**Background**
Rehabilitation clinics want patients with paralysed legs to stand and walk again during therapy. They need a powered exoskeleton for both legs. The wearer balances on forearm crutches and a therapist walks behind. One frame serves many patients in a day.

**Goals**
- Sit, stand up and walk on level indoor floors.
- Fit wearers from 1.55 to 1.85 m tall, up to 100 kg, with hips up to 430 mm wide. The therapist sets the sizes without tools.
- Hip: 20 degrees back to 95 forward. Knee: straight to 95 degrees, and never more than 5 degrees backwards.
- Hip torque of 55 N m throughout walking. Short peaks of 135 N m at hip and knee. Joint speed of at least 100 degrees a second.
- The foot must not drop while it swings.
- Two hours of use on a charge, from a 48 V supply.

**Constraints**
- 40 units a year. Parts should cost no more than EUR 15,000 a unit.
- At most 30 kg without crutches.
- At every setting it passes an 800 mm doorway, crutches aside.
- Each shin must be held against 510 N forward.
- The therapist needs a hold on each side of the back, good for 650 N upward and 300 N sideways.
- If power fails, the wearer must sink, not fall: no joint may yield faster than 10 degrees a second.
- A stop within the therapist's reach must stay in force until it is deliberately reset.
- Behind the fully bent knee, moving covers must leave 25 mm for a finger (ISO 13854).
- Outer surfaces are wiped down between patients, and the harness comes off for washing.

## Design

**What a limp leg asks of the hip**

The leg of a 100 kg wearer weighs about 16 kg: thigh 10, shank 4.7, foot 1.5. Held straight and level at the longest setting, it loads the hip with (10 × 0.21 + 4.7 × 0.72 + 1.5 × 1.03) × 9.81 = 69 N m. I estimate another 43 N m for the frame's own leg. The total of about 112 N m lies under the 135 N m peak, so this is a short-time load. Walking, at 55 N m, sets the continuous rating.

The doorway sets the depth. Room for wide hips and padding puts the hip links up to 510 mm apart, and the knee's output face then stands 264 mm from the middle. That leaves 400 - 264 = 136 mm a side for drive and cover.

**Four flat drives, all the same**

A ball screw behind the thigh must work over 115 degrees. With a 50 mm crank its lever falls to 50 × cos 57.5 = 27 mm at the ends, so 135 N m needs 5 kN, and the screw sits where the wearer sits. An in-line planetary gearmotor of this torque is about 150 mm long, which is too much for the door.

A strain wave gear with a frameless motor is flat enough. The set is size 25, 160 to 1, about 65% efficient.
- Continuous: the motor gives 0.75 × 160 × 0.65 = 78 N m; the gear's 67 N m governs.
- Peak: 10 A × 0.13 N m/A × 160 × 0.65 = 135 N m, under the gear's 176.
- Speed: 3,120 rpm / 160 = 19.5 rpm, or 117 degrees a second.

One 50 x 80 x 13 crossed roller bearing carries the output, and two 12 x 24 x 6 ball bearings carry the rotor. The drive is 102 mm across and ends 87 mm from its output plane, under a cover 92 mm high. Hips and knees share it, so its parts are made at 160 a year or more, where separate hip and knee drives would halve that.

The output passes through a flange with four gauged spokes, which measures the joint's torque. A lug on the flange meets two steel blocks at the ends of travel. At 135 N m a block takes 135 / 0.0455 = 3.0 kN on a 5 mm dowel, or 151 MPa in shear.

**The thigh carries no drive**

Both drives could sit on the thigh. At its shortest setting the thigh is 370 mm between axes. Two drives take 102 mm and two 116 mm driver boards take 232 mm, which leaves 36 mm for the length adjustment. So the hip drive rides on the pelvis and the knee drive on the shank. The thigh becomes a plain link between two output flanges, with room for an 80 mm guide.

**Flat bars for the lengths**

Hip width, thigh and shank each adjust by a 36 x 16 mm bar in an acetal-lined guide. A spring plunger locks it in holes at 10 mm pitch. Round telescopic tube is lighter, but the hip's torque twists the width adjustment about its own axis. In a 36 x 2 mm tube, 135 N m puts 3.75 kN on each end of a 6 mm pin, and 312 MPa on the tube's wall. The flat bar twists against its liners instead, and its holes are 6.6 mm so that the pin stays out of it.

The bars are 7075. In the thigh, the weakest section is at a lock hole: 135,000 / (9.9 × 36² / 6) = 63 MPa.

**An ankle without a motor**

Driven ankles would add two drives to four, at the far end of the leg. The brief only asks that the toe stays up. A coil spring 33 mm behind the axis gives about 3.7 N m, estimated to hold a limp, shod foot level. A pin in a curved slot limits the ankle to 20 degrees up and 25 down. In stance the spring supports nothing; balance comes from the crutches.

**Holding shin, thigh and trunk**

A padded cuff in front of each shin swings open on a hinge, for getting in. The 510 N acts 92 mm from the hinge, and a lock pin 18 mm behind the hinge holds it: 510 × 92 / 18 = 2.6 kN, or 52 MPa in an 8 mm pin. Two buckled loops hold each thigh. The belt and shoulder straps are sewn to one back panel, clamped by four plates with eight screws, so the harness comes off for washing.

The two handles are 20 x 2 mm tube. Taken as two plain cantilevers, 650 N gives 325 × 140 / 464 = 98 MPa, and 325 × 140 / 388 = 117 MPa in the drilled spigots of their feet.

**Power, and a stop that stays stopped**

The battery is a bought 48 V, 5.2 Ah pack: 250 Wh, or 125 W on average for two hours. The stop button opens the drives' supply through two relays in series, and a latch keeps it open until a separate reset button is pressed. The controller stays on.

A spring brake would need about 29 mm behind each motor. Only 3 mm is free under the cover, so the widest setting would grow from 712 to about 764 mm, leaving 18 mm a side in the doorway, with four more units to buy and carry. Instead, a relay on each driver board shorts the motor's phases when power fails. The joint then sinks at an estimated 6 degrees a second, but it does not hold a pose.

**Cables across a moving knee**

One 6 mm loom a side runs from the back to the hip's driver board, and another unbroken from there to the knee's. A spare turn inside the thigh cover feeds the length change. At the knee a fold rolls round the waist of the gear housing: 193 mm of loom where a straight knee takes 170. Screwed clips and glued ties keep any pull off the plugs.

**Made forty at a time**

Links, slides and housings are milled or turned aluminium; sheet parts are laser cut. If a mould for a large cover costs EUR 25,000, four of them over 200 units add EUR 500 to each. So the shank and hip covers are vacuum-formed ABS with 3 degrees of draft, and separate bosses are bonded in for the screws. The thigh covers and back shells need screw lugs and posts inside, which forming cannot give in one piece, so they are sintered in nylon. All are painted, for wiping.

**Assembly and service**

Each drive is built as a unit, then screwed to its link. The motor lifts off over the encoder rod without opening the output. The back unit comes first, then the harness, then each leg from hip to foot. Battery and lid go in last, so the looms' plugs stay within reach until then.

**Check against the brief**

- Sitting, standing up and walking: to be tested. The torque for rising, with the arms' help, must be worked out first.
- Stature: met. Hip to knee is 370 to 490 mm, and the knee stands 405 to 565 mm above the tread. By usual proportions the range needs 380 to 453 and, in shoes, 467 to 552. The girths of loops and belt are to be tried on wearers of 100 kg.
- Hip width: met, up to 474 mm. It must be set empty, with the leg's weight taken.
- No tools: met for hip width and leg lengths, by plungers; missed for the shin cuffs, whose second height takes a hex key. Before release they need a height lock worked by hand, as the lengths have; its hold at 510 N has to be worked out, and it adds to the mass. The model doesn't have this lock yet.
- Travel: met. Hip 32 back to 110 forward; knee 2 backwards to 110.
- Torque and speed: met for walking, at 67 N m against 55, and for speed, at 117 degrees a second. The 135 N m peak isn't shown: its sum has no margin, at an efficiency of about 65%. A drive must be measured, and its 10 A limit raised if it falls short. Sideways bending of links and back plate is to be tested.
- Foot drop: to be tested.
- Two hours: to be tested against the 125 W.
- Mass: estimated at 25 kg. A sum by sections comes nearer 29, so it must be weighed.
- Doorway: met, 712 mm at the widest.
- Shin, 510 N, and handles, 650 and 300 N: stresses are low where worked out; to be tested.
- Power failure: to be tested at hips and knees; one that sinks faster than 10 degrees a second needs a brake. The lack of a holding brake is the main trade-off. The ankles miss the limit, as only a spring restrains them: they need dampers that act only when power fails, as the spring must still lift the toe in walking, unless the buyer, still to be asked, exempts them.
- Latched stop: met by the latch described above; stop and reset buttons sit on the back unit, facing the therapist.
- Finger gap: not shown between the covers, whose tolerances can use up the 1 mm to spare; missed at the bare end of the thigh's guide, at the shortest thigh. The shank cover reaches about 56 mm from the shank's middle line. A thigh cover cut back to 80 mm would leave 24, where a finger can be caught, so it is cut back to 82 mm, for 82 - 56 = 26. Before release the gap must be measured, also at the bare end of the thigh's guide. With the thigh at 370 mm, the guide's corner stands about 74 mm from the same line and 9 mm further inboard than the shank cover's rim. That leaves 74 - 55 = 19 seen from the side, or √(19² + 9²) = 21 in all, where a finger can be caught. At 380 mm, the least that the stature needs, it leaves 83 - 55 = 28, and about 35 between the covers as now cut. So before release the shortest setting must become 380 mm; the model still allows 370.
- Wiping and washing: met for the painted covers and the harness; cleaning the cloth loops and cuffs between patients is to be tested.
- Cost: not costed, so the parts must be priced against EUR 15,000 before release. The common drive, unpowered ankles, missing brakes and mould-free covers serve it.

design.py (build123d, millimetres) builds the pieces and their assembly, and ends with product, the parts list, where each made piece names the folder of its shop programs. Its other words: bodies: what moves as one, the first standing still; joins: how the copies of a body hold; joints: a tree, each at 0 in the pose drawn; stops: copies that meet at the end of a range; couples: gears, screws, belts and cables; springs: their two ends; cables: drawn only; order: each copy with the way it comes from, and how far; show: about six seconds of the product at work; bends: pressed aside as the other moves; yearly: how many are made in a year; spec: the ratings, loads, sizes and flows of such a product; drives: what moves each axis; tools: tool points with their payload; balances: it walks, flies, swims or balances. Part 1 of 5:

FILE: design.py
"""Lower limb rehabilitation exoskeleton: driven hips and knees, sprung ankles, seated, with its two crutches."""
import functools
import math
from bisect import bisect
from dataclasses import dataclass, replace
from itertools import accumulate

from build123d import *


# ---- Skeleton. The wearer faces -y; side +1 is the left leg, at +x.
SIDES = {1: "left", -1: "right"}
THIGH, THIGH_RANGE = 430, (370, 490)
SHANK, SHANK_RANGE = 430, (380, 540)  # the knee is 405 to 565 above the tread: shod wearers up to 1.9 m
WIDTH, WIDTH_RANGE = 370, (370, 510)  # between the hip links; the wearer has 36 less. It is set empty, with the leg's weight taken
HIP_FLEX, HIP_RANGE = 90, (-32, 110)
KNEE_FLEX, KNEE_RANGE = 94, (-2, 110)
TOE_UP, ANKLE_RANGE = 9, (-25, 20)
LEAN = KNEE_FLEX - HIP_FLEX  # of the shank
ANKLE_FLEX = TOE_UP + LEAN
LEAD_IN, EDGE = 0.5, 0.3  # chamfers of turned and of milled seats
PLAY = 0.01  # off the radius of a pilot
CLEAR = {2.5: 2.9, 3: 3.4, 4: 4.5, 5: 5.5, 6: 6.6}  # clearance holes
# Cap screws are of class 12.9, the others 10.9; all are set with threadlocker.
SINK = {3: (6.2, 3.2), 4: (7.5, 4.2), 5: (9, 5.2), 6: (10.5, 6.2)}  # counterbores: diameter, depth

# ---- Joint drive, the same in hips and knees. Its z points away from the wearer
DRIVE_R, WAIST_R = 51, 43
LINK_Z, EYE_T, LINK_T = 1, 7, 12  # the link that carries the drive
EYE_Z, LINK_TOP = LINK_Z + EYE_T, LINK_Z + LINK_T
EYE_PCD, EYE_SCREWS = 91, 12
ROLLER_D, ROLLER_OD, ROLLER_B, ROLLER_PITCH, ROLLER_Z = 50, 80, 13, 64.3, 6.5  # crossed roller bearing 50 x 80 x 13
ROLLER_TOP = ROLLER_Z + ROLLER_B
ROLLER_SHIM, SHIM_RINGS = 0.2, {"Inner": (ROLLER_D + 0.1, 54), "Outer": (70, ROLLER_OD - 0.1)}  # picked from a set to suit each bearing's measured width; the inner one passes inside the seal's lip
ROLLER_FLOOR, ROLLER_SEAT = ROLLER_Z - ROLLER_SHIM, ROLLER_TOP - 0.02  # with the shims, these nip both rings
SEAL_D, SEAL_OD, SEAL_B = 55, 65, 5
RATIO, SPLINE_OD, SPLINE_W, SPLINE_PCD, SPLINE_SCREWS, GEAR_PD = 160, 85, 10, 75, 12, 63.5  # strain wave cup set, size 25
CUP_L, CUP_BOSS, CUP_BOSS_T, CUP_BORE, CUP_PCD, CUP_SCREWS, CUP_THREAD, CUP_ROOM = 21.8, 40, 5.3, 20, 30, 8, 6, 66
WAVE_HUB, WAVE_L, WAVE_BORE, KEY, KEY_H, KEY_L, KEY_SEAT, KEYWAY = 25, 15.2, 14, 5, 3, 12, 1.9, 1.2  # low key DIN 6885-3 A 5 x 3 x 12
CUP_Z = ROLLER_TOP + 3
SPLINE_Z = CUP_Z + CUP_L
WAVE_TOP = SPLINE_Z + WAVE_L
SPLIT_Z, SPLIT_PCD, SPLIT_SCREWS = SPLINE_Z + SPLINE_W - 2, 95, 6  # between gear housing and motor housing
WAIST = (20, 40)
O_RING, O_GROOVE = 1.5, (2, 1.2)
CLAMP_T, HUB_PCD, HUB_SCREWS, HUB_SEAT, HUB_COLLAR, HUB_PAD = 2, 40, 8, 1, 58, 48
FLANGE_OD, FLANGE_T, FLANGE_PILOT, FLANGE_BORE, RIM_PCD, RIM_SCREWS, RIM_SEAT = 80, 7, 1.5, 22, 72.5, 10, -10.8
SPOKES, SPOKE_W, RIM_D = 4, 8, 65
LUG_R, LUG_ANGLE, LUG_BEHIND, LUG_RELIEF = 50, 23, 36, 0.3  # the stop lug; how far it trails the thigh, and stands clear of it, so that only the rim bears
STOP_R, STOP_ANGLE, STOP_T = 40.5, 45, 7
STOP_PIN, CLOCK_PIN, CLOCK_R, DOWEL_L = 5, 4, 45, 12  # one dowel takes each block's 3 kN; one finds the lug, so that a thigh goes on one way only
STOP_PIN_HOLE, CLOCK_PIN_HOLE = 4.98, 3.98  # reamed under size, for the press fit
GUARD_BORE, GUARD_OD, GUARD_H = 2 * DRIVE_R + 0.2, 106, 7.5  # shuts the slot in which the lug runs
GUARD_GAP = 1  # between the printed ring and the thigh slide, which turns round it
HIP_STOPS, KNEE_STOPS = (0, 210), (0, 180)
STATOR_OD, STATOR_ID, STACK, WINDING, ROTOR_ID, AIR_GAP, SLOTS, POLES = 70, 51, 10, 5, 40, 0.6, 18, 20  # frameless motor 70 x 10
WALL_Z, WALL_T = SPLINE_Z + SPLINE_W + 4.3, 2  # the wall between grease and motor
STATOR_Z = WALL_Z + WALL_T + 0.7 + WINDING
MOTOR_R, MOTOR_TOP, COVER_T, COVER_PCD, COVER_SCREWS, LEAD_SLOT = 42.5, 84, 3, 76, 4, 12
BALL_D, BALL_OD, BALL_B, BALL_Z, TUBE_R = 12, 24, 6, 62, 15  # bearings 6901
TUBE_TOP, BALL_SEAT = BALL_Z + 2 * BALL_B, BALL_OD + 0.03  # bonded: warm aluminium would lose a press fit
BALL_JOURNAL, SHIM_OD, SHIM_T = BALL_D + 0.006, 18, 1  # k5; support washer DIN 988
SHAFT_Z, SHAFT_TOP, SHAFT_BORE, SHAFT_COLLAR, SHAFT_NOSE = 41.5, 80.5, 7, 16, 10  # the bore passes over the encoder magnet, so the motor lifts off
CLIP_GROOVE, CLIP_T = 13.4, 1  # DIN 471, 14 x 1
KEY_Z = SPLINE_Z + WAVE_L / 2
RING_OD, RING_ID, RING_T = 30, 20, 1.2  # the rotor's encoder ring
ROD_D, ROD_HOLE, ROD_IN, MAGNET_T = 6, 6.02, 12, 2.5  # the magnet is a solid disc, bonded flush on the rod's end
ROD_Z, MAGNET_Z = CUP_Z + 3 - ROD_IN, SHAFT_TOP - MAGNET_T
ENCODER_D, ENCODER_T, ENCODER_PCD = 50, 1, 43
THERMISTOR, THERMISTOR_AT = (4, 2, 1.4), (29.5, 4, STATOR_Z + STACK + WINDING)  # bonded on the winding's end turns, at the slot for the leads

# ---- Length adjustments: a bar in a lined guide, locked by an index plunger
BAR_W, BAR_T, HOLE_PITCH, LOCK_D, LOCK_HOLE = 36, 16, 10, 6, 6.1
PELVIS_HOLE = 6.6  # the hip's torque twists this bar against its liners, not against the pin
PLUNGER_D, PLUNGER_COLLAR, PLUNGER_TRAVEL, PLUNGER_NECK = 12, 1.5, 9, 3
LINER_T, LINER_LIP, SLIDE_PLAY = 2, 3, 0.05
GUIDE_L, GUIDE_W, GUIDE_H = 80, 64, 25
GUIDE_SCREWS, GUIDE_SIDE_X, GUIDE_BOARD_X, STOP_SCREW_X, STOP_SLOT = (66, 52), 22, 12, -22, (5.2, 3.5)
BAR_MID = LINER_T + BAR_T / 2
THIGH_GUIDE, SHANK_GUIDE, PELVIS_GUIDE = 240, 295, 104  # from hip, knee and middle
THIGH_T, THIGH_EYE_T, THIGH_LINK_L, LINK_W = 10, 8, THIGH_GUIDE + GUIDE_L / 2 + LINER_T, 64
HIP_X = WIDTH / 2 - LINK_Z  # output faces
KNEE_X = HIP_X + LINER_T + THIGH_EYE_T
SHANK_LINK_L, CUFF_EDGE = SHANK_GUIDE + GUIDE_L / 2 + LINER_T, 38
UPRIGHT_W, ARM_UP, ARM_BACK, ARM_H, HEAD_L, HEAD_IN, HEAD_PITCH, HEAD_PLAY = 88, 221, 175, 72, 12, 3, 27, 0.15
FRONT_X, FRONT_L, FRONT_T, FRONT_TOP, FRONT_FOOT = 146, 132, 2, 36, 32  # the upright's front, an angle round the link's edge: along, long, thick; where its two legs end
UPRIGHT_KINK = 68  # the eye's taper runs out below the angle
FRONT_SCREWS = [(FRONT_X + k * 50, FRONT_FOOT + 5) for k in (-1, 1)]
DRIVER, DRIVER_X, DRIVER_HOLES, SPACER_H, PCB_T = (116, 56), 130, (108, 48), 5, 1.6
SENSOR_BOARD, SENSOR_SPACER, THERMAL_PAD = (60, 32), 3, (44, 36, 6)  # the board squeezes the pad by a sixth
RISER_H, HEAT_PLATE_T = 20, 2  # the knee's driver stands over the shank slide, on a plate that takes its heat
KNEE_DECK = LINK_TOP + RISER_H + HEAT_PLATE_T
SENSOR_PLUGS = {"hip gauge": -20, "knee gauge": -10, "bus": 1, "film": 16}  # along the sensor board's upper edge
PLUGS = {"motor": (-31, 3.5), "encoder": (-36, 23), "thermistor": (-24, 23), "power": (53, 9.5), "link": (40, 23), "sensor": (25, 23), "battery": (-30, -3.4), "leg": (-30, 46.5), "stop": (31, -46),
         "reset": (31, -11), "switch": (31, -1), "charge": (31, 42.5), "to main": (31, -24), "from power": (-21, -22), "lamp": (-20, 19), "antenna": (12, 14)}  # on the driver, power and main boards
BRIDGE, BRIDGE_SCREWS, SHELL_SCREW_Z = (10, 84, 15), 44, 23
SHANK_BRIDGES, HIP_BRIDGES = (60,), (60, 240)

# ---- Shells. Rows: along the link, half width, height
SHELL_T, BACK_WALL, RIM_Z, FULLNESS = 2, 2.5, 17, (9, 9.9)  # the inside is fuller, so that the wall is even in the corners
FORMED_T, FORM_DRAFT, FORM_SKIRT = 1.8, 3, 4  # hip covers and shank shells: least wall, draft, and the depth that is trimmed off
SHANK_ROWS = [(-57, 57, 92), (10, 57, 92), (60, 55, 90), (160, 47, 76), (280, 40, 59), (359, 37, 52), (400, 36, 49)]
SHANK_OPEN, SHANK_LIP_Z, SHANK_TAIL, SHANK_TIP, LUG_NOTCH_Z = -30, 74, 321, (358, 48), 35  # the wall ends above the knee, and sweeps out above the ankle
HIP_ROWS, HIP_CROWN = [(-57, 57, 92), (10, 57, 92), (100, 53, 90), (200, 50, 88), (268, 49, 86)], 30  # its top falls so far toward the outside
HIP_PANEL, HIP_VENTS = (196, 40, 56, 34), (4, 7, 4)  # along, out, long, wide; diameter, pitch, count
VENT_WALL, VENT_TAPER, VENT_LAP = 46.65, 1.7, 4  # the wall to which the vent panel is bonded: from the middle, angle; its overlap
THIGH_ROWS = [(72, 34, 22), (115, 36, 32), (190, 40, 40), (THIGH_GUIDE + 43, 40, 40)]
LUG_FLOOR, BOSS_D = 3, 10  # under a screw's head
BOSSES = {"Drive boss": (10.6, 4.3, 43), "Guide boss": (5.9, 4.1, 48), "Crown boss": (4.6, 3, 90)}  # bonded into the formed shells: length, the wall's slant, and which way that lies
FINGER_GAP = 25  # ISO 13854, between the shells behind the knee, fully bent at the shortest thigh
BACK_PLAN, BACK_SIDE, BACK_EDGE = [(-50, 122, 34), (230, 122, 300), (332, 94, 34)], [(-60, 64), (40, 92, 200), (250, 92, 200), (342, 62)], 24

# ---- Looms, where they leave the shells at the back, and their grips
LOOM_D, LOOM_X, TIE_H, TIE_Y = 6, 100, 14, 35
LOOM_Z, ARM_TIE = LINK_TOP + TIE_H, (ARM_UP - 22, -42)
TIE_AT, TIE_TURN, OVER_GUIDE = (128, 26, TIE_H - FLANGE_T), 14, (18, 32)  # past this tie lies the loom's spare turn; it slides freely over the guide, out to the knee's clip
SHANK_TIE, SHANK_NOTCH = (SHANK_BRIDGES[0], TIE_Y, LINK_TOP + BRIDGE[2] + TIE_H), (-30, 30)
LEAD_FORK, LEAD_OUT, LEAD_GROOVE = 74, (108, 23), (5, 2.5)  # the hip gauge's lead is bonded in a groove, under the thigh slide and out to its side: wide, deep
P_CLIP_W, P_CLIP_T, P_CLIP_REACH, P_CLIP_LEGS = 10, 1.2, 11, 2.6  # band; from the loom to the screw; both legs together
CLIPS = {"back": ((47, 100), -90, 42, 50), "hip": ((ARM_TIE[0] + P_CLIP_REACH, -150), 0, 10, 20), "knee": ((73, -10), 210, 18, 30)}  # screw's place, way of the legs, spacer, screw
LOOM_BEND, LOOM_UP = 3 * LOOM_D, LOOM_D / 2 + P_CLIP_T
SOLE_LEAD_D, LEAD_CLIP_W, LEAD_CLIP_T, LEAD_CLIP_REACH, LEAD_CLIP_LEGS = 3, 6, 0.8, 6.5, 1.8  # a small P-clip holds the sole's lead on each side of the ankle
LEAD_CLIP_UP, LEAD_CLIP_TAP = SOLE_LEAD_D / 2 + LEAD_CLIP_T, 10
GUIDE_CLIP, LEAD_TURN = (-22, 26), 50  # the upper clip's screw, on the guide's top; the spare turn's middle stands so far above it
BACK_RUN = (ARM_TIE[0] - ARM_UP, CLIPS["back"][2] + LOOM_UP)  # x and z at which a loom leaves the lid; a loop inside gives the width's 70
# A fold of the loom rolls round the gear housing's waist as the knee turns. From the thigh slide's clip to the shank's tie it is 193 long; a straight knee takes 170, at any thigh length.
KNEE_LOOP = (WAIST_R + 4, 34, 26)  # inner radius, angle, height
# The bus ends on top of each knee, in an M12 socket (IEC 61076-2-101) with a terminating plug; a service lead goes on in the plug's place.
SOCKET_R, SOCKET_ANGLE, SOCKET_D, SOCKET_FLANGE, SOCKET_NOSE, BRACKET_T = 60, 222, 12, (16, 3), 9, 2
BUS_PLUG_D, BUS_PLUG_L, PLUG_NUT_D, PLUG_NUT_L = 14, 44, 15, 18
BRACKET_Z, BRACKET_SCREWS = WALL_Z + WALL_T, (150, 210)  # it lies under two of the motor housing's screws

# ---- Shin cuff and its hinge. From the hinge's axis, x points inboard and y back
CUFF_X, HINGE_FRONT, HINGE_Z, KNUCKLE_R, LOCK_BEHIND, CUFF_LOCK_D, CUFF_PLUNGER_D = 158, 86, 14, 11, 18, 8, 16  # CUFF_X: the middle one of the link's three rows of holes
CUFF_PLATE, KNUCKLE_H, CUFF_OPEN, HINGE_PIN, HINGE_PIN_L, CUFF_NECK = (82, 10, 68), 22, 109, 6, 65, 20
SHANK_RELIEF = (CUFF_X - 6, 124, 4)  # the shank shell's rim steps back beside the hinge: along, long, deep
CUFF_NOTCH, CUFF_NOSE = 15, 14  # the notch's floor meets the knuckle's nose when the cuff is open
CUFF_LAND, CUFF_RELIEF = -7, (27, 5.5)  # the knuckle's face runs on under the lock pin's whole path; the shut plate rests on its edge
CUFF_FOOT, CUFF_FOOT_SCREWS = (8, 60, 50), (34, 30)  # the flange on the link's inner face; its screws' pitch along and across
CUFF_SET = {s: CUFF_X + s * CUFF_FOOT_SCREWS[0] / 2 for s in SIDES}  # a cuff goes on at either of two heights: the left is set low, the right high
CUFF_SCREWS, CUFF_FRONT_SCREW, CUFF_TAP, CUFF_SINK = [(57, -22), (57, 22), (75, -22), (75, 22)], (74, 0), 7.5, 5  # the four go in from the core, into blind threads
CUFF_CORE, CORE_X, CORE_T, BOLSTER, BOLSTER_PITCH = (90, 76), 92, 4, (38, 76), 52  # the shin's crest lies between the two bolsters
STRAP_PLATE, STRAP_PLATE_T, STRAP_SCREWS = (24, 60), 4, 48  # its screws pass either side of the webbing
SLEEVE_D, SLEEVE_HOLE = 8, 8.2
CLAMPS = {"loop": (3, 16), "wrap": (4, 16), "cuff": (3, 12), "belt": (6, 16), "panel": (2, 12)}  # sleeve and screw: the plate squeezes the cloth down to the sleeve's length

# ---- Ankle and foot
EAR_R, EAR_T, ANKLE_EYE_R, ANKLE_PIN, BUSH_OD, BUSH_FLANGE, BUSH_L = 25, 11, 18, 10, 12, 18, 7
LOBE_ANGLE = 116  # so far round from the top, the slide's eye is as large as the ears, and closes the barrel's front
BAR_Z = LINK_TOP + BAR_MID
CLEVIS_W = BAR_T + 2 + 2 * EAR_T
AXIS_UP, BASE_T, BASE_FRONT, BASE_BACK, BASE_TAP = 27, 8, 18, 43, 10.5
BASE_SCREWS = [(y, k * 14.5) for y in (-11, 33.5) for k in (-1, 1)]  # back from the axis, and along it
LIMIT_PIN, LIMIT_R = 8, 14
EAR_CLIP = (5, (CLEVIS_W - EAR_T) / 2)  # the screw of the sole lead's clip, in the back of the outer ear: below the axis, and along it
# The ankle is passive: the spring lifts the toe, and the wearer's own weight goes through the footplate to the floor.
SPRING_OD, SPRING_WIRE, SPRING_COILS, SPRING_FREE, SPRING_BACK, SPRING_IN = 17, 2.4, 12, 70, 33, 4  # 3.7 N m holds a limp, shod foot level
SPRING_STRAIGHT, SPRING_SPAN = -10, 51  # the ankle's angle at which both seats are in line, and their distance there
SPRING_SEAT, SEAT_NOTCH = SPRING_OD + 0.5, (13, 2.2)  # the upper seat is wider than the slide, and a notch blunts its open sides: wide, corners
CAP_T, CAP_TOP_R, CAP_SCREWS = 9, 18, 26
FOOT_W, HEEL, TOE, HEEL_R, TOE_R, PLATE_T = 126, 80, 135, 50, 30, 8
TOE_BREAK, TOE_BEND, TOE_BEND_R = 62, 10, 100
FOOT_X = BAR_Z - CLEVIS_W / 2 - FOOT_W / 2  # the foot's middle, from the knee's output face
SIDE_EAR, EAR_BEND, EAR_SCREWS, HEEL_SCREW_Y, HEEL_SCREW_Z = (-45, 19, 30), 12, (-34, 11), 11, 17
HEEL_T, HEEL_LOW, HEEL_H, HEEL_FRONT, HEEL_BEND = 2.5, 12, 45, 54, 60
HEEL_SIDE, HEEL_STEP = 46, 27  # the sides are lower, so far round the bend: at the shortest shank they swing under its link
HEEL_SLOTS, HEEL_SLOT_MID, HEEL_SLOT_PITCH = (46, 4), 38, 10
STRAP_Y, STRAP_Z, STRAP_TILT, STRAP_W, STRAP_T = -40, 38, 27, 24, 3
TREAD_T, FILM_T, MIDSOLE_T, OUTSOLE_T = 2, 1, 4, 3
SOLE_DOWN = AXIS_UP + PLATE_T + FILM_T + MIDSOLE_T + OUTSOLE_T
ANKLE_Z = SOLE_DOWN * math.cos(math.radians(TOE_UP)) + HEEL * math.sin(math.radians(TOE_UP))
ANKLE_Y = SHANK * math.sin(math.radians(LEAN))
KNEE_Z = ANKLE_Z + SHANK * math.cos(math.radians(LEAN))

# ---- Back unit. From the middle of the back plate's rear face, level with the beam: x up, y to the left, z back
BEAM_L, BEAM_T, BEAM_SCREWS, BEAM_ROWS, BACK_T = 292, 12, (45, 112), 50, 6  # the plate takes both hips' torque to the harness
BACK_Y, BACK_Z = THIGH + ARM_BACK - BAR_MID - BEAM_T, KNEE_Z + ARM_UP
BACK_OUTLINE, PANEL_TOP = [(-50, 124), (4, 124), (30, 158), (238, 154), (336, 98)], (384, 70)
HANDLE_D, HANDLE_WALL, HANDLE_SPAN, HANDLE_OUT, HANDLE_R, HANDLE_AT = 20, 2, 160, 140, 40, (150, 138)  # 50 clear of the shell; they guard the battery and the buttons
HANDLE_FOOT_D, HANDLE_FOOT_T, HANDLE_SPIGOT, HANDLE_TAP = 30, 4, 25, 19
BATTERY, BATTERY_X, TRAY_T, TRAY_L, TRAY_H, TRAY_SCREWS = (72, 180, 58), 94, 2, 204, 62, (44, 192)  # the tray's walls stand higher than the pack
OUTLET, OUTLET_Z, LEAD_D, LEAD_PITCH = (18, 10, 7), 50, 4, 7.2  # the pack's leads leave through a rubber grommet: wide, high, long
TRAY_NOTCH = (OUTLET[0] + 2, OUTLET_Z - OUTLET[1] / 2 - 1, 4)  # the grommet drops into it: width, floor, corners
POWER_BOARD, POWER_X, MAIN_BOARD, MAIN_X, BOARD_EDGE = (76, 130), 186, (56, 100), 262, 4
SEAM_X, POST_SEAT, LID_FLANGE = 178, 54, 7  # the lid uncovers the battery's plug, the fuse and the legs' plugs
SHELL_POSTS, LID_POSTS = [(194, -92), (194, 92), (290, -70), (290, 70)], [(47, -40), (47, 40), (166, -100), (166, 100)]
PANEL_X, PANEL_Z, PANEL_SIZE, PANEL_WALL = 226, 80, (40, 150), 3.5
ANCHORS = {"belt": (-15, 78), "panel": (282, 97)}  # strap plates, left and right, clamp the harness to the plate
ANTENNA, ANTENNA_AT = (8, 40, 0.5), (PANEL_X + 17, 16)
CONTROLS = {"stop": (-52, 16), "reset": (-18, 12), "switch": (6, 12), "lamp": (30, 12), "charge": (54, 12)}  # place across, thread

# ---- Soft goods. A path runs anticlockwise on a band's outer face: its start, its corners (x, y, radius), its end
PAD_T, THICK_PAD_T, WEB_T, BINDING = 5, 10, 2, 0.8
LOOP_W, LOOP_WEB, LOOP_T = 70, 38, WEB_T + THICK_PAD_T
UPPER_LOOP_X, LOWER_LOOP_X, WRAP_X = 155, 60, 302  # from the hip; above and below the knee
# The thigh loops are drawn pulled in. Each has a tongue inside and a tail of webbing, and lets out to a girth of 500 and of 630.
LOOP_LAP, FOLD_R, FOLD_H = LOOP_T + 2, 4, 13  # from turn to turn; the webbing's fold through the buckle
LOWER_RING, LOWER_LEANS = [(WEB_T, -67, 22), (82, -67, 38), (82, 32, 68), (WEB_T, 88, 22)], (0, 18, 8, 0)  # a cone, that widens up the thigh
LOWER_EDGES = [(-20, 20), (-20, LOOP_W - 20), (-20, LOOP_W - 20), (-20, 20)]  # it is narrow on the slide, where the thigh link comes up to it
UPPER_RINGS = {1: [(WEB_T, -84, 24), (112, 14, 84), (98, 124, 62), (24, 156, 26), (WEB_T, 82, 80)],
               -1: [(WEB_T, -80, 26), (210, 36, 36), (120, 96, 66), (WEB_T, 36, 36)]}
LOOP_ENDS = {"lower": (0.36, 2, 0.58), "upper left": (0.5, 2, 0.6), "upper right": (0.535, 2, 0.42)}  # the outer end's share of its wall; the corners that the tongue passes, and its end's share
LOOP_BUCKLES = {"lower": (1, 1, 0.41, 50), "upper left": (4, -1, 0.24, 71), "upper right": (3, -1, 0.54, 62)}  # the corner that a buckle's wall starts from, its way round, its share of the wall; the tail's last run
WRAP_LAP = PAD_T + 2
CALF_WRAP = [(26, WRAP_LAP - 30), (100 - WRAP_LAP, WRAP_LAP - 30, 33), (100 - WRAP_LAP, 70, 36), (0, 70, 32), (0, -30, 20), (100, -30, 40), (100, 22)]  # its outer end laps over the front
CALF_LEANS, CALF_EDGES = (8, 20, 8, 0, 8, 20), [(-38, 38), (-44, 12), (-44, 12), (-40, 42), (-40, 40), (-50, -2), (-48, -6)]
CALF_CLOSURE, CALF_CLOSURE_EDGES = [(26, -30), CALF_WRAP[5], (100, 70, 36), (34, 70)], [(-16, 9), (-40, -15), (-34, -9), (-26, -1)]
CUFF_T, CUFF_HEM, CUFF_TAB_W, CORE_PAD_T = WEB_T + THICK_PAD_T, 8, 36, 6
CUFF_FACE, CUFF_TAPER = CUFF_PLATE[1] - KNUCKLE_R + WEB_T, 11  # the inner wall leans, as the calf does
CUFF_EDGES = [(-64, -10, 0), (56, -4, 5)]  # low and high: height at the hinge; slope inboard, and back
SHIN_CUFF = [(99.5, 134), (24, 134, 52), (24, CUFF_FACE, 22), (188, CUFF_FACE, 40), (188, 134, 62), (100.5, 134)]
CUFF_CLOSURE = [(128, CUFF_FACE), *SHIN_CUFF[3:5], (78, 134)]  # a flap of hook-and-loop, from over the seam behind round to the front
CUFF_TAB, CUFF_TAB_Z = [(132, CUFF_FACE), SHIN_CUFF[3], (188, 52)], -4
PANEL_T, BELT_Z, BELT_H, BAND_H, KEEPER = 3, BACK_Z + ANCHORS["belt"][0], 88, 20, (16, 168)
BELT_BACK, BELT_FRONT, BELT_X, BELT_R, KEEPER_X = BACK_Y - BACK_T - PANEL_T, 322, 180, 64, (-54, 80)
# Both wings of the belt are faced with loop pile, and the front pad's hooks tie them together wherever the right one ends.
# On a slim waist the left wing slides inside the right. Each keeps 80 of the pad or more at girths from 700 to 1110.
BELT_TIPS, BELT_UNDER, BELT_TAPE_W = (0, -45), BELT_FRONT + PAD_T + 2 * WEB_T, 70  # the wings end behind the pad
BELT = [(BELT_TIPS[0], BELT_UNDER), *((k * BELT_X, y, BELT_R) for k, y in ((1, BELT_UNDER), (1, BELT_BACK), (-1, BELT_BACK), (-1, BELT_UNDER))), (BELT_TIPS[1], BELT_UNDER)]
PAD_END, PAD_TURN, PAD_R, PILE_TURN = 100, 35, BELT_R + BELT_UNDER - BELT_FRONT, 60  # the pad reaches so far round a front corner, and the pile round the rear ones
PAD_CORNER = BELT_R - BELT_X - PAD_R * math.tan(math.radians(PAD_TURN / 2))
BELT_PAD = [(PAD_CORNER - 20, BELT_FRONT + 20 * math.tan(math.radians(PAD_TURN))), (PAD_CORNER, BELT_FRONT, PAD_R), (PAD_END, BELT_FRONT)]
SIDE_BAND = [(PAD_END + 10, BELT_UNDER), BELT[1], (BELT_X, 495)]
CUSHIONS = {"Back": (100, 214, (96, 199)), "Neck": (54, 124, (279,))}  # high, wide, places
CUSHION_T, CUSHION_R, COVER_CLOTH, CUSHION_EDGE = 20, 24, 1, 13
# Both shoulder straps are cut in one with their yoke, which is sewn to the panel and folds over at its top; they part in an arch.
SHOULDER_W, SHOULDER_TILT, ARCH_R, ARCH_Z = 76, 15, 47, 1017
YOKE_TOP, YOKE_DEEP, YOKE_R, YOKE_FOOT = 65, 34, 14, (4, 94)  # above the arch's centre; the sewn edge's height and half width
SHOULDER = [(-YOKE_DEEP, 0), (-YOKE_DEEP, -26, 50), (-124, -150, 90), (-108, -234)]
# Each shoulder strap opens at a buckle, and is drawn pulled right in: its webbing's tail, folded under a keeper, lets the loop out from 530 to 880.
SHOULDER_WEB_W, SHOULDER_WEB_LOW, SHOULDER_LAP, SHOULDER_BUCKLE_AT = 25, -298, 40, 43  # the buckle's place is from the webbing's corner
BUCKLES = {38: (43.5, 8.5, 63, 41, 4, 4, 1.5, 7.5), 25: (31, 8, 49, 31, 3.5, 3.2, 1.4, 6)}  # by webbing: wide, thick, long; the socket's length; slot, bar, wall; the socket's closed mouth

# ---- Crutches, bought. Along the shaft from its tip; x points along the grip
CRUTCH_BEND, CRUTCH_RAKE, FOREARM_L, GRIP_L, GRIP_D, CRUTCH_CUFF_R = 822, 15, 232, 104, 30, 48
REMOTE_D, REMOTE_H, REMOTE_SKIRT, REMOTE_KEYS = 33, 10, (29.6, 10), 4  # stretched over the grip's end, under the right thumb: stand, walk, sit and halt
CRUTCH_POSES = {1: ((750, 125.7, 15.4), (42, 162.3), -38), -1: ((-502, -127.5, 14.1), (37.7, 55.7), 45)}


# ======== Shapes that several pieces share
BOTTOM, TOP = (Align.CENTER, Align.CENTER, Align.MIN), (Align.CENTER, Align.CENTER, Align.MAX)


def polar(r, degrees):
    return r * math.cos(math.radians(degrees)), r * math.sin(math.radians(degrees))


def broken(points):
    """A lathe profile (r, z); a third number chamfers that corner."""
    out = []
    for a, b, c in zip(points[-1:] + points[:-1], points, points[1:] + points[:1]):
        here = Vector(*b[:2])
        out += [tuple(here + (Vector(*to[:2]) - here).normalized() * b[2])[:2] for to in (a, c)] if len(b) > 2 else [b]
    return out


def profile(points):
    with BuildSketch(Plane.XZ) as sketch:
        with BuildLine():
            Polyline(*broken(points), close=True)
        make_face()
    return sketch.sketch


def corners(path):
    """For each corner of a path: the arc's centre, its radius, its first direction and its turn (left is positive)."""
    for a, b, c in zip(path, path[1:], path[2:]):
        first, second = (math.degrees(math.atan2(q[1] - p[1], q[0] - p[0])) for p, q in ((a, b), (b, c)))
        turn = (second - first + 180) % 360 - 180
        radius = b[2] if len(b) > 2 else 0
        start = Vector(*b[:2]) - Vector(polar(radius * math.tan(math.radians(abs(turn) / 2)), first))
        yield start + Vector(polar(radius, first + math.copysign(90, turn))), radius, first, turn


def track(path, left=0.0):
    """The lines and arcs that run beside a path, so far to its left."""
    def beside(p, a, b):
        return Vector(*p[:2]) + (Vector(*b[:2]) - Vector(*a[:2])).normalized().rotate(Axis.Z, 90) * left
    edges, here = [], beside(path[0], *path[:2])
    for centre, radius, first, turn in corners(path):
        way = math.copysign(1, turn)
        arc = [centre + Vector(polar(radius - way * left, first - way * 90 + turn * k / 2)) for k in range(3)]
        edges += [Edge.make_line(here, arc[0])] + ([Edge.make_three_point_arc(*arc)] if radius else [])
        here = arc[2]
    return edges + [Edge.make_line(here, beside(path[-1], *path[-2:]))]


def outline(points):
    """A face inside a ring of corners (x, y, radius)."""
    start = tuple((a + b) / 2 for a, b in zip(points[0][:2], points[-1][:2]))
    face = Face(Wire(track([start, *points, start]))).clean()
    return face if face.normal_at().Z > 0 else -face


def both_sides(points):
    """Corners for y > 0, and their mirror images."""
    return [*points, *((x, -y, *r) for x, y, *r in reversed(points))]


def strip(path, thickness, left=0.0):
    """The section of a band that lies left of a path."""
    one, two = track(path, left), track(path, left + thickness)
    return Face(Wire([*one, Edge.make_line(one[-1] @ 1, two[-1] @ 1), *two, Edge.make_line(two[0] @ 0, one[0] @ 0)]))


def between(a, b, share):
    return tuple(p + (q - p) * share for p, q in zip(a[:2], b[:2]))


def ahead(a, b, far, right=0.0):
    """The place so far from a toward b, and so far to the right of that line."""
    way = (Vector(*b[:2]) - Vector(*a[:2])).normalized()
    return tuple(Vector(*a[:2]) + way * far + way.rotate(Axis.Z, -90) * right)[:2]


def shifted(path, *lefts):
    """The path with each straight moved so far to its left; the last distance holds for the rest."""
    ways = [(Vector(*b[:2]) - Vector(*a[:2])).normalized() for a, b in zip(path, path[1:])]
    lefts = [*lefts, *[lefts[-1]] * (len(ways) - len(lefts))]
    first, last = (tuple(Vector(*path[k][:2]) + ways[k].rotate(Axis.Z, 90) * lefts[k])[:2] for k in (0, -1))
    moved = []
    for (x, y, radius), u, v, p, q in zip(path[1:-1], ways, ways[1:], lefts, lefts[1:]):
        sine = u.cross(v).Z
        moved.append((*tuple(Vector(x, y) + (v * p - u * q) / sine)[:2], radius - math.copysign(1, sine) * min(p, q, key=abs)))
    return [first, *moved, last]


def on_band(path, point, left=0.0):
    """A frame on the straight of a path that is nearest a point: x along the path, z out of the band's outer face."""
    line = min((e for e in track(path, left) if e.geom_type == GeomType.LINE), key=lambda e: e.distance_to(Vector(*point)))
    along = line % 0
    return Plane(line @ 0 + along * (Vector(*point) - line @ 0).dot(along), x_dir=along, z_dir=along.rotate(Axis.Z, -90)).location


def band(path, thickness, width, left=0.0, holes=(), hole=SLEEVE_HOLE):
    """A strap or pad, cut flat and curved along a path; holes are (x, y, z) on its straights."""
    with BuildPart() as part:
        extrude(strip(path, thickness, left), amount=width / 2, both=True)
        for x, y, z in holes:
            with Locations(Pos(0, 0, z) * on_band(path, (x, y), left + thickness / 2)):
                Hole(hole / 2, thickness)
    return part.part


def to_the_end(values, count):
    return [*values, *[values[-1]] * (count - len(values))]


@dataclass
class Drape:
    """How a band hangs that is cut on the curve: its walls lean, and its edges rise and fall. In both lists, the last entry holds for the rest."""
    path: list
    edges: list  # (low, high) at each point of the path
    leans: list = (0,)  # of each straight: outward, toward the high edge
    hand: int = 1  # -1 mirrors it in z
    at: Location = None

    def placed(self, vector):
        return ((self.at or Pos()) * Pos(vector.X, vector.Y, self.hand * vector.Z)).position

    def walls(self):
        """The direction of each straight, and its wall's normal, to the left."""
        ways = [(Vector(*b[:2]) - Vector(*a[:2])).normalized() for a, b in zip(self.path, self.path[1:])]
        return [(way, way.rotate(Axis.Z, 90).rotate(Axis((0, 0, 0), way), lean)) for way, lean in zip(ways, to_the_end(self.leans, len(ways)))]

    def rail(self, edge, left=0.0, past=0.0):
        """The low (0) or high (1) edge, or a line so far left of it and past it, as (point, weight): its start, each corner's three, its end."""
        walls = self.walls()
        rulings = [walls[0][0].cross(walls[0][1]), *(m.cross(n) for (_, m), (_, n) in zip(walls, walls[1:])), walls[-1][0].cross(walls[-1][1])]
        tips = [Vector(*p[:2]) + ruling * ((z[edge] + past * (2 * edge - 1)) / ruling.Z) for p, ruling, z in zip(self.path, rulings, to_the_end(self.edges, len(self.path)))]
        points = [(tips[0] + walls[0][1] * left, 1)]
        for k, ((_, m), (_, n)) in enumerate(zip(walls, walls[1:]), 1):
            half = math.radians(m.get_angle(n) / 2)
            first, last = (tips[k] + run * (self.path[k][2] * math.tan(half) / run.cross(rulings[k].normalized()).length) for run in (tips[k - 1] - tips[k], tips[k + 1] - tips[k]))
            points += [(first + m * left, 1), (tips[k] + (m + n) * (left / (1 + m.dot(n))), math.cos(half)), (last + n * left, 1)]
        return [(self.placed(p), weight) for p, weight in (*points, (tips[-1] + walls[-1][1] * left, 1))]


def swept(rail, sides):
    """A section swept along rails. A side is a line of two places or a quarter round of three; rail(*place) gives the run of each place."""
    faces, ends = [], ([], [])
    for side in sides:
        rails, across = [rail(*place) for place in side], (1, 1) if len(side) == 2 else (1, math.sqrt(0.5), 1)
        for span in (slice(k, k + 2 + k % 3) for k in range(len(rails[0]) - 1) if k % 3 < 2):
            faces.append(Face.make_bezier_surface([[p for p, _ in run[span]] for run in rails], [[w * v for _, w in run[span]] for run, v in zip(rails, across)]))
        for edges, k in zip(ends, (0, -1)):
            edges.append(Edge.make_bezier(*(run[k][0] for run in rails), weights=list(across)))
    return Solid(Shell([*faces, *(Face(Wire(edges)) for edges in ends)]))


def draped(drape, thickness, left=0.0, holes=()):
    """A band as it hangs; holes are (x, y, z) on its upright walls."""
    section = [(0, left), (1, left), (1, left + thickness), (0, left + thickness), (0, left)]
    with BuildPart() as part:
        add(swept(drape.rail, list(zip(section, section[1:]))))
        for x, y, z in holes:
            with Locations(Pos(0, 0, z) * on_band(drape.path, (x, y), left + thickness / 2)):
                Hole(SLEEVE_HOLE / 2, thickness)
    return part.part


def binding(thickness, *rails):
    """The tape that is folded round a padded band's edges; rail(left, past) gives the run of an edge."""
    r, mid, far = thickness / 2 + BINDING, thickness / 2, thickness + BINDING
    inside = [(far, 0), (far, -r), (thickness, -r), (thickness, 0), (0, 0), (0, -r), (-BINDING, -r), (-BINDING, 0)]
    sides = [[(-BINDING, 0), (-BINDING, r), (mid, r)], [(mid, r), (far, r), (far, 0)], *zip(inside, inside[1:])]
    with BuildPart() as part:
        add([swept(rail, sides) for rail in rails])
    return part.part


def bound(drape, thickness):
    return binding(thickness, *(functools.partial(drape.rail, edge) for edge in (0, 1)))


def level(path, width):
    """The drape of a plain band."""
    return Drape(path, [(-width / 2, width / 2)])


def ring(bore, outside, high, z=0.0):
    with BuildPart() as part:
        with BuildSketch(Plane.XY.offset(z)):
            Circle(outside / 2)
            Circle(bore / 2, mode=Mode.SUBTRACT)
        extrude(amount=high)
    return part.part


def sector(inner, outer, angle):
    """A piece of a ring, centred on +x."""
    with BuildSketch() as sketch:
        Polygon((0, 0), polar(2 * outer, -angle / 2), polar(2 * outer, angle / 2), align=None)
        Circle(outer, mode=Mode.INTERSECT)
        Circle(inner, mode=Mode.SUBTRACT)
    return sketch.sketch


def facing(z, way=1):
    """The plane at a height, seen from above (1) or below (-1); x stays x."""
    return Plane((0, 0, z), x_dir=(1, 0, 0), z_dir=(0, 0, way))


def toward(point, way):
    return Plane(point, z_dir=way).location


def mouths(part, z, *diameters):
    """The round edges of these diameters at a height: where lead-ins go."""
    return [e for e in part.edges().filter_by(GeomType.CIRCLE) if abs(e.arc_center.Z - z) < 1e-4 and any(abs(2 * e.radius - d) < 1e-4 for d in diameters)]


def mirrored(shape, plane=Plane.XZ):
    with BuildPart() as part:
        add(mirror(shape, plane, mode=Mode.PRIVATE))
    return part.part


def section(x, y0, y1, z0, z1, n, mid, slope, side):
    """The outline across X at x: y0 to y1 wide at height mid, z0 to z1 high. n: 2 an ellipse, 3 full, 6 nearly square; (above, below) if they differ. Both halves lean in from mid by slope, the draft."""
    y, half, edges = (y0 + y1) / 2, (y1 - y0) / 2, []
    for high, power in zip((z1 - mid, z0 - mid), n if isinstance(n, tuple) else (n, n)):
        if abs(high) < 1e-6:
            edges.append(Edge.make_line((x, y1, mid), (x, y0, mid)))
            continue
        lean, spans = min(slope * abs(high), 0.6 * half), 12 if power <= 6 else 28
        turns = [k * math.pi / 400 for k in range(401)]
        rise = [abs(math.sin(t)) ** (2 / power) if 0 < k < 400 else 0 for k, t in enumerate(turns)]
        fine = [Vector(x, y + (half - lean * r) * math.copysign(abs(math.cos(t)) ** (2 / power), math.cos(t)), mid + high * r) for t, r in zip(turns, rise)]
        run = [0, *accumulate((b - a).length for a, b in zip(fine, fine[1:]))]
        spots = [(bisect(run, s := run[-1] * k / spans) - 1, s) for k in range(1, spans)]
        points = [fine[0], *(fine[i] + (fine[i + 1] - fine[i]) * ((s - run[i]) / (run[i + 1] - run[i])) for i, s in spots), fine[-1]]
        ways = [Vector(0, -lean, way * high).normalized() * (run[-1] / spans) for way in (1, -1)]
        edges.append(Edge.make_spline(points, ways, parameters=list(range(spans + 1)), scale=False))
    return Wire([edges[side < 0], Edge.make_line((x, y0, mid), (x, y1, mid))] if side else edges)


def rounded(s, depth, how, blunt=1.0):
    """Rows that close the end s over depth: a "dome", a barrel about "y" or "z" (which narrows at its tip, for draft), or "flat" with an edge of that radius. blunt: under 1, a barrel's corners are tighter, as inside a wall."""
    x, y0, y1, z0, z1, n, mid = s
    y, out = (y0 + y1) / 2, []
    for f in (0.12, 0.2, 0.3, 0.4, 0.5, 0.6, 0.7, 0.8, 0.87, 0.93, 0.97, 0.99, 1):
        fy, fz = {"dome": (f, f), "y": (1 - (1 - f) ** (4 / blunt ** 4) * 0.4, f), "z": (f, 1 - (1 - f) ** (4 / blunt) * 1.5 / blunt), "flat": (1, 1)}[how]
        edge = abs(depth) * (1 - f) * (how == "flat")
        out.append((x + depth * (1 - math.sqrt(1 - f * f)), y + (y0 - y) * fy + edge, y + (y1 - y) * fy - edge, mid + (z0 - mid) * fz + edge, mid + (z1 - mid) * fz - edge, n, mid))
    return out


def even(rows):
    """Rows at even steps, on curves that pass through the given ones and never overshoot them: a loft through uneven sections bulges."""
    flat = [(*r[:5], *(r[5] if isinstance(r[5], tuple) else (r[5], r[5])), r[6]) for r in rows]
    steps = [math.hypot(b[0] - a[0], max(abs(v - u) for u, v in zip(a[1:5], b[1:5]))) for a, b in zip(flat, flat[1:])]
    rates = [[(v - u) / h for u, v in zip(a, b)] for a, b, h in zip(flat, flat[1:], steps)]
    slopes = [rates[0], *([2 * p * q / (p + q) if p * q > 0 else 0 for p, q in zip(a, b)] for a, b in zip(rates, rates[1:])), rates[-1]]
    out, count = [], min(max(round(sum(steps) / 8), 20), 60)
    for i in range(count):
        s, k = i * sum(steps) / (count - 1), 0
        while k < len(steps) - 1 and s > steps[k]:
            s, k = s - steps[k], k + 1
        t, h = s / steps[k], steps[k]
        r = [(1 + 2 * t) * (1 - t) ** 2 * a + t * (1 - t) ** 2 * h * p + t * t * (3 - 2 * t) * b + t * t * (t - 1) * h * q for a, b, p, q in zip(flat[k], flat[k + 1], slopes[k], slopes[k + 1])]
        out.append((*r[:5], (r[5], r[6]), r[7]))
    return out


def laid(rows, wall, start, end, past):
    rows = [(*r[:5], r[5] if len(r) > 5 else 2.5, r[6] if len(r) > 6 else (r[3] + r[4]) / 2) for r in rows]
    if wall:
        slope = lambda k, i: (rows[min(k + 1, len(rows) - 1)][i] - rows[max(k - 1, 0)][i]) / (rows[min(k + 1, len(rows) - 1)][0] - rows[max(k - 1, 0)][0])
        rows = [(r[0], *(r[i] + wall * math.hypot(1, slope(k, i)) * (1 if i % 2 else -1) for i in range(1, 5)), *r[5:]) for k, r in enumerate(rows)]
    for way, how in ((1, start), (-1, end)):
        first, rest = (rows[0], rows[1:]) if way > 0 else (rows[-1], rows[-2::-1])
        first = (first[0] + way * (wall if how else -past * bool(wall)), *first[1:])
        rows = ((rounded(first, way * max(how[0] - wall, 1), how[1], 1 - wall / 40) if how else [first]) + rest)[::way]
    return even(rows)


def body(rows, wall=0.0, start=None, end=None, side=0, past=1.0, draft=1.5, at=Plane.XY):
    """A smooth solid along X through rows (x, y0, y1, z0, z1, n, mid); n and mid may be left off; mid = z0 (a flat bottom) is for solid bodies with square or dome ends only.
    start, end: (depth, "dome", "y", "z" or "flat") closes that end inside the first or last x, round or with an edge radius, and the next row lies further in than depth; None cuts it square and leaves it open.
    With wall: the room inside, which runs past an open end. side: 1 or -1 gives only what lies above or below mid; a room then reaches 1 past it, so that a half shell is the one less the other. at: where X, Y and Z lie."""
    rows = [(*r[:6], r[6] - side * bool(wall)) for r in laid(rows, wall, start, end, past)]
    near = [(rows[max(k - 1, 0)], rows[min(k + 1, len(rows) - 1)]) for k in range(len(rows))]
    steep = [min(math.hypot(1, max(abs(b[1] - a[1]), abs(b[2] - a[2])) / (b[0] - a[0])), 4) for a, b in near]
    return Solid.make_loft([at * section(*r, math.tan(math.radians(draft)) * s, side) for r, s in zip(rows, steep)])


def skin(rows, rim, fullness, wall=0.0, draft=0.0, **ends):
    """A shell's outer body, or with a wall the room inside it, from rows (along, half width, height) above its rim."""
    return body([(x, -half, half, rim - 40, top, fullness, rim) for x, half, top in rows], wall, side=1, draft=draft, **ends)


# ======== The joint drive
GEAR_HOUSING = [(ROLLER_OD / 2, EYE_Z, EDGE), (DRIVE_R, EYE_Z, LEAD_IN), (DRIVE_R, WAIST[0]), (WAIST_R, WAIST[0]), (WAIST_R, WAIST[1]), (DRIVE_R, WAIST[1]),
                (DRIVE_R, SPLIT_Z, LEAD_IN), (SPLINE_OD / 2 + O_GROOVE[0], SPLIT_Z), (SPLINE_OD / 2 + O_GROOVE[0], SPLIT_Z - O_GROOVE[1]),
                (SPLINE_OD / 2, SPLIT_Z - O_GROOVE[1], EDGE), (SPLINE_OD / 2, SPLINE_Z), (CUP_ROOM / 2, SPLINE_Z, LEAD_IN), (CUP_ROOM / 2, ROLLER_SEAT, LEAD_IN), (ROLLER_OD / 2, ROLLER_SEAT)]
OUTPUT_HUB = [(0, EYE_Z), (ROLLER_D / 2, EYE_Z, LEAD_IN), (ROLLER_D / 2, ROLLER_SEAT), (HUB_COLLAR / 2, ROLLER_SEAT), (HUB_COLLAR / 2, CUP_Z - 1, LEAD_IN), (HUB_PAD / 2, CUP_Z - 1),
              (HUB_PAD / 2, CUP_Z), (CUP_BORE / 2 - PLAY, CUP_Z), (CUP_BORE / 2 - PLAY, CUP_Z + 3, LEAD_IN), (0, CUP_Z + 3)]
TORQUE_FLANGE = [(FLANGE_BORE / 2, -FLANGE_T), (RIM_D / 2, -FLANGE_T), (RIM_D / 2, -FLANGE_T - FLANGE_PILOT), (FLANGE_OD / 2 - PLAY, -FLANGE_T - FLANGE_PILOT, EDGE),
                 (FLANGE_OD / 2 - PLAY, LUG_RELIEF - FLANGE_T), (LUG_R, LUG_RELIEF - FLANGE_T), (LUG_R, 0), (SEAL_D / 2, 0), (SEAL_D / 2, ROLLER_FLOOR, EDGE), (ROLLER_D / 2 - PLAY, ROLLER_FLOOR),
                 (ROLLER_D / 2 - PLAY, EYE_Z, EDGE), (FLANGE_BORE / 2, EYE_Z)]
MOTOR_ROOM = [(STATOR_OD / 2 - 1, STATOR_Z), (STATOR_OD / 2 - 1, WALL_Z + WALL_T), (TUBE_R + 4, WALL_Z + WALL_T), (TUBE_R + 4, BALL_Z + 1), (TUBE_R, BALL_Z + 1), (TUBE_R, TUBE_TOP),
              (STATOR_OD / 2 + 0.025, TUBE_TOP), (STATOR_OD / 2 + 0.025, STATOR_Z)]  # round the bearing tube; the stator is bonded with 0.05 of play

MOTOR_HOUSING = [(SPLINE_OD / 2, SPLIT_Z, EDGE), (DRIVE_R, SPLIT_Z, LEAD_IN), (DRIVE_R, WALL_Z + WALL_T, LEAD_IN), (MOTOR_R, WALL_Z + WALL_T), (MOTOR_R, MOTOR_TOP, EDGE),
                 (STATOR_OD / 2 + 0.025, MOTOR_TOP, EDGE), (STATOR_OD / 2 + 0.025, TUBE_TOP), (BALL_SEAT / 2, TUBE_TOP, EDGE), (BALL_SEAT / 2, BALL_Z), (BALL_OD / 2 - 1.5, BALL_Z),
                 (BALL_OD / 2 - 1.5, WAVE_TOP + 0.7), (WAVE_HUB / 2 + 1.5, WAVE_TOP + 0.7), (WAVE_HUB / 2 + 1.5, WALL_Z), (SPLINE_OD / 2, WALL_Z)]
MOTOR_COVER = [(0, MOTOR_TOP), (STATOR_OD / 2 - 3, MOTOR_TOP), (STATOR_OD / 2 - 3, MOTOR_TOP - 1.2), (STATOR_OD / 2, MOTOR_TOP - 1.2, EDGE), (STATOR_OD / 2, MOTOR_TOP),
               (MOTOR_R, MOTOR_TOP), (MOTOR_R, MOTOR_TOP + COVER_T, LEAD_IN), (0, MOTOR_TOP + COVER_T)]
ROTOR_SHAFT = [(SHAFT_BORE / 2, SHAFT_Z), (WAVE_BORE / 2 - PLAY, SHAFT_Z, EDGE), (WAVE_BORE / 2 - PLAY, SPLINE_Z - CLIP_T - 0.1), (CLIP_GROOVE / 2, SPLINE_Z - CLIP_T - 0.1),
               (CLIP_GROOVE / 2, SPLINE_Z), (WAVE_BORE / 2 - PLAY, SPLINE_Z), (WAVE_BORE / 2 - PLAY, WAVE_TOP), (SHAFT_COLLAR / 2, WAVE_TOP), (SHAFT_COLLAR / 2, BALL_Z),
               (BALL_JOURNAL / 2, BALL_Z), (BALL_JOURNAL / 2, TUBE_TOP + SHIM_T, EDGE), (SHAFT_NOSE / 2 + 0.02, TUBE_TOP + SHIM_T), (SHAFT_NOSE / 2 + 0.02, SHAFT_TOP, EDGE),  # 0.04 tight in the hub
               (SHAFT_BORE / 2, SHAFT_TOP)]
ROTOR_HUB = [(TUBE_R + 1.5, STATOR_Z - 2), (ROTOR_ID / 2 - 0.015, STATOR_Z - 2, LEAD_IN), (ROTOR_ID / 2 - 0.015, STATOR_Z + STACK + 2), (ROTOR_ID / 2 + 1.5, STATOR_Z + STACK + 2),
             (ROTOR_ID / 2 + 1.5, SHAFT_TOP - RING_T), (RING_ID / 2 - 0.02, SHAFT_TOP - RING_T), (RING_ID / 2 - 0.02, SHAFT_TOP, EDGE), (SHAFT_NOSE / 2, SHAFT_TOP),
             (SHAFT_NOSE / 2, TUBE_TOP + SHIM_T, EDGE), (TUBE_R + 1.5, TUBE_TOP + SHIM_T)]
EYE_HOLES = [360 / EYE_SCREWS * (k + 0.5) for k in range(EYE_SCREWS)]
HUB_START, RIM_START, SPLIT_START, COVER_START, ENCODER_START = 180 / HUB_SCREWS, 180 / RIM_SCREWS, 180 / SPLIT_SCREWS, 180 / COVER_SCREWS, 60


def make_gear_housing():
    with BuildPart() as part:
        revolve(profile(GEAR_HOUSING), Axis.Z)
        with Locations(facing(EYE_Z)), PolarLocations(EYE_PCD / 2, EYE_SCREWS, EYE_HOLES[0]):
            Hole(4 / 2, WAIST[0] - EYE_Z)
        with Locations(facing(SPLINE_Z)), PolarLocations(SPLINE_PCD / 2, SPLINE_SCREWS):
            Hole(4 / 2, 14)
        with Locations(facing(SPLIT_Z)), PolarLocations(SPLIT_PCD / 2, SPLIT_SCREWS, SPLIT_START):
            Hole(3 / 2, SPLIT_Z - WAIST[1])
    return part.part


def make_output_hub():
    """Its holes are blind, so that no grease gets past the seal."""
    with BuildPart() as part:
        revolve(profile(OUTPUT_HUB), Axis.Z)
        with Locations(facing(CUP_Z)), PolarLocations(CUP_PCD / 2, CUP_SCREWS):
            Hole(CUP_THREAD / 2, 12)
        with Locations(facing(EYE_Z, -1)), PolarLocations(HUB_PCD / 2, HUB_SCREWS, HUB_START):
            Hole(5 / 2, 11.5)
        with Locations(facing(ROD_Z + ROD_IN)):
            Hole(ROD_HOLE / 2, ROD_IN)
    return part.part


def make_clamp_ring():
    with BuildPart() as part:
        with BuildSketch():
            Circle(CUP_BOSS / 2)
            Circle(CUP_BORE / 2, mode=Mode.SUBTRACT)
            with PolarLocations(CUP_PCD / 2, CUP_SCREWS):
                Circle(CLEAR[CUP_THREAD] / 2, mode=Mode.SUBTRACT)
        extrude(amount=CLAMP_T)
    return part.part


def make_torque_flange():
    """All of the joint's torque passes through its four gauged spokes; its lug, at +x, meets the stop blocks."""
    with BuildPart() as part:
        revolve(profile(TORQUE_FLANGE), Axis.Z)
        with BuildSketch():
            Circle(LUG_R + 1)
            Circle(FLANGE_OD / 2 - PLAY, mode=Mode.SUBTRACT)
            add(sector(RIM_D / 2, LUG_R + 1, LUG_ANGLE), mode=Mode.SUBTRACT)
            half = 180 / SPOKES - math.degrees((SPOKE_W + (RIM_D - SEAL_D) / 2) / ((RIM_D + SEAL_D) / 2))
            with PolarLocations(0, SPOKES):
                SlotArc(Edge.make_circle((RIM_D + SEAL_D) / 4, start_angle=-half, end_angle=half), (RIM_D - SEAL_D) / 2 - 0.4)
        extrude(amount=-FLANGE_T, mode=Mode.SUBTRACT)
        with Locations(facing(-FLANGE_T, -1)), PolarLocations(HUB_PCD / 2, HUB_SCREWS, HUB_START):
            CounterBoreHole(CLEAR[5] / 2, SINK[5][0] / 2, FLANGE_T + HUB_SEAT)
        with PolarLocations(RIM_PCD / 2, RIM_SCREWS, RIM_START):
            Hole(4 / 2)
        with Locations((CLOCK_R, 0)):
            Hole(CLOCK_PIN / 2 + 0.05)
    return part.part


def make_stop_block():
    with BuildPart() as part:
        extrude(sector(STOP_R, DRIVE_R, STOP_ANGLE), amount=-STOP_T, dir=(0, 0, 1))
        chamfer(part.edges().filter_by(Axis.Z).group_by(Axis.X)[0], 1.2)  # clears the root of the lug
        with Locations(facing(-STOP_T, -1)), Locations(*(polar(EYE_PCD / 2, k * EYE_HOLES[0]) for k in (1, -1))):
            CounterBoreHole(CLEAR[4] / 2, SINK[4][0] / 2, SINK[4][1])
        with Locations((EYE_PCD / 2, 0)):
            Hole(STOP_PIN / 2 + PLAY)
    return part.part


def make_guard_ring():
    return ring(GUARD_BORE, GUARD_OD, GUARD_H)


def make_heat_plate():
    with BuildPart() as part:
        add(patch(*DRIVER, HEAT_PLATE_T))
        with Locations(*BOARD_HOLES["driver"]):
            Hole(CLEAR[3] / 2)
    return part.part


def make_socket_bracket():
    first, last = BRACKET_SCREWS
    with BuildPart() as part:
        with BuildSketch():
            SlotArc(Edge.make_circle(SPLIT_PCD / 2, start_angle=first, end_angle=last), 9)
            with Locations(polar(SOCKET_R, SOCKET_ANGLE)):
                Circle(SOCKET_D / 2 + 3)
            SlotArc(Edge.make_line(polar(SPLIT_PCD / 2 + 2, last), polar(SOCKET_R, SOCKET_ANGLE)), 12)
            with Locations(polar(SOCKET_R, SOCKET_ANGLE)):
                Circle(SOCKET_D / 2 + 0.15, mode=Mode.SUBTRACT)
            with Locations(*(polar(SPLIT_PCD / 2, angle) for angle in BRACKET_SCREWS)):
                Circle(CLEAR[3] / 2, mode=Mode.SUBTRACT)
        extrude(amount=BRACKET_T)
    return part.part


def make_motor_housing():
    with BuildPart() as part:
        revolve(profile(MOTOR_HOUSING), Axis.Z)
        revolve(profile(MOTOR_ROOM), Axis.Z, mode=Mode.SUBTRACT)
        with Locations((MOTOR_R - 4, 0, STATOR_Z + STACK + 0.2)):  # the phase leads leave here
            Box(16, LEAD_SLOT, 10, align=BOTTOM, mode=Mode.SUBTRACT)
        with PolarLocations(SPLIT_PCD / 2, SPLIT_SCREWS, SPLIT_START):
            Hole(CLEAR[3] / 2)
        with Locations(facing(MOTOR_TOP)), PolarLocations(COVER_PCD / 2, COVER_SCREWS, COVER_START):
            Hole(3 / 2, 9)
    return part.part


def make_motor_cover():
    with BuildPart() as part:
        revolve(profile(MOTOR_COVER), Axis.Z)
        with BuildSketch(facing(MOTOR_TOP + COVER_T)):  # for the encoder's plug and lead
            with Locations((MOTOR_R - 9, 0)):
                RectangleRounded(46, LEAD_SLOT, 3.5)
        extrude(amount=-2 * COVER_T, mode=Mode.SUBTRACT)
        with Locations(facing(MOTOR_TOP + COVER_T)):
            with PolarLocations(COVER_PCD / 2, COVER_SCREWS, COVER_START):
                CounterSinkHole(CLEAR[3] / 2, 1.12 * 3, counter_sink_angle=90)
            with PolarLocations(ENCODER_PCD / 2, 3, ENCODER_START):
                Hole(2.5 / 2)
    return part.part


def make_rotor_shaft():
    with BuildPart() as part:
        revolve(profile(ROTOR_SHAFT), Axis.Z)
        with BuildSketch(Plane((0, WAVE_BORE / 2 - KEY_SEAT, KEY_Z), x_dir=(0, 0, 1), z_dir=(0, 1, 0))):
            SlotOverall(KEY_L, KEY)
        extrude(amount=KEY, mode=Mode.SUBTRACT)
    return part.part


def make_rotor_hub():
    with BuildPart() as part:
        revolve(profile(ROTOR_HUB), Axis.Z)
    return part.part


def make_encoder_rod():
    """Turns with the output, inside the rotor shaft, and carries the absolute encoder's magnet."""
    with BuildPart() as part:
        Cylinder(ROD_D / 2, MAGNET_Z - ROD_Z, align=BOTTOM)
    return part.part


def make_encoder_board():
    with BuildPart() as part:
        Cylinder(ENCODER_D / 2, ENCODER_T, align=BOTTOM)
        with PolarLocations(ENCODER_PCD / 2, 3, ENCODER_START):
            Hole(2.7 / 2)
    return part.part


def circuit_board(size, holes):
    with BuildPart() as part:
        with BuildSketch():
            RectangleRounded(*size, 2)
            with Locations(*holes):
                Circle(3.2 / 2, mode=Mode.SUBTRACT)
        extrude(amount=PCB_T)
    return part.part


def grid(along, across):
    return [(i * along / 2, k * across / 2) for i in (-1, 1) for k in (-1, 1)]


BOARD_HOLES = {"driver": grid(*DRIVER_HOLES), "sensor": [(-GUIDE_SCREWS[1] / 2, 0), (GUIDE_SCREWS[1] / 2, 0)],
               "power": grid(*(v - 2 * BOARD_EDGE for v in POWER_BOARD)), "main": grid(*(v - 2 * BOARD_EDGE for v in MAIN_BOARD))}


def make_driver_board():
    return circuit_board(DRIVER, BOARD_HOLES["driver"])


def make_sensor_board():
    return circuit_board(SENSOR_BOARD, BOARD_HOLES["sensor"])


def make_power_board():
    return circuit_board(POWER_BOARD, BOARD_HOLES["power"])


def make_main_board():
    return circuit_board(MAIN_BOARD, BOARD_HOLES["main"])


# ---- Bought parts of the drive
def make_circular_spline():
    with BuildPart() as part:
        Cylinder(SPLINE_OD / 2, SPLINE_W, align=BOTTOM)
        chamfer(part.edges().filter_by(GeomType.CIRCLE), 0.85)
        Hole(0.501 * GEAR_PD)  # the fine teeth are drawn as smooth faces
        with PolarLocations(SPLINE_PCD / 2, SPLINE_SCREWS):
            Hole(CLEAR[4] / 2)
    return part.part


def make_flexspline():
    r, t, low, boss = 0.4965 * GEAR_PD, 0.012 * GEAR_PD, -CUP_L, CUP_BOSS / 2
    with BuildPart() as part:
        revolve(profile([(CUP_BORE / 2, low), (boss, low), (boss, low + t / 2), (r - 4 * t, low + t / 2), (r - t / 2, low + 4 * t), (r - t / 2, -t), (r, 0), (r, SPLINE_W), (r - 1.5 * t, SPLINE_W),
                         (r - 1.5 * t, low + 4.5 * t), (r - 4.5 * t, low + 1.5 * t), (boss, low + 1.5 * t), (boss, low + CUP_BOSS_T), (CUP_BORE / 2, low + CUP_BOSS_T)]), Axis.Z)
        with PolarLocations(CUP_PCD / 2, CUP_SCREWS):
            Hole(CLEAR[CUP_THREAD] / 2)
    return part.part
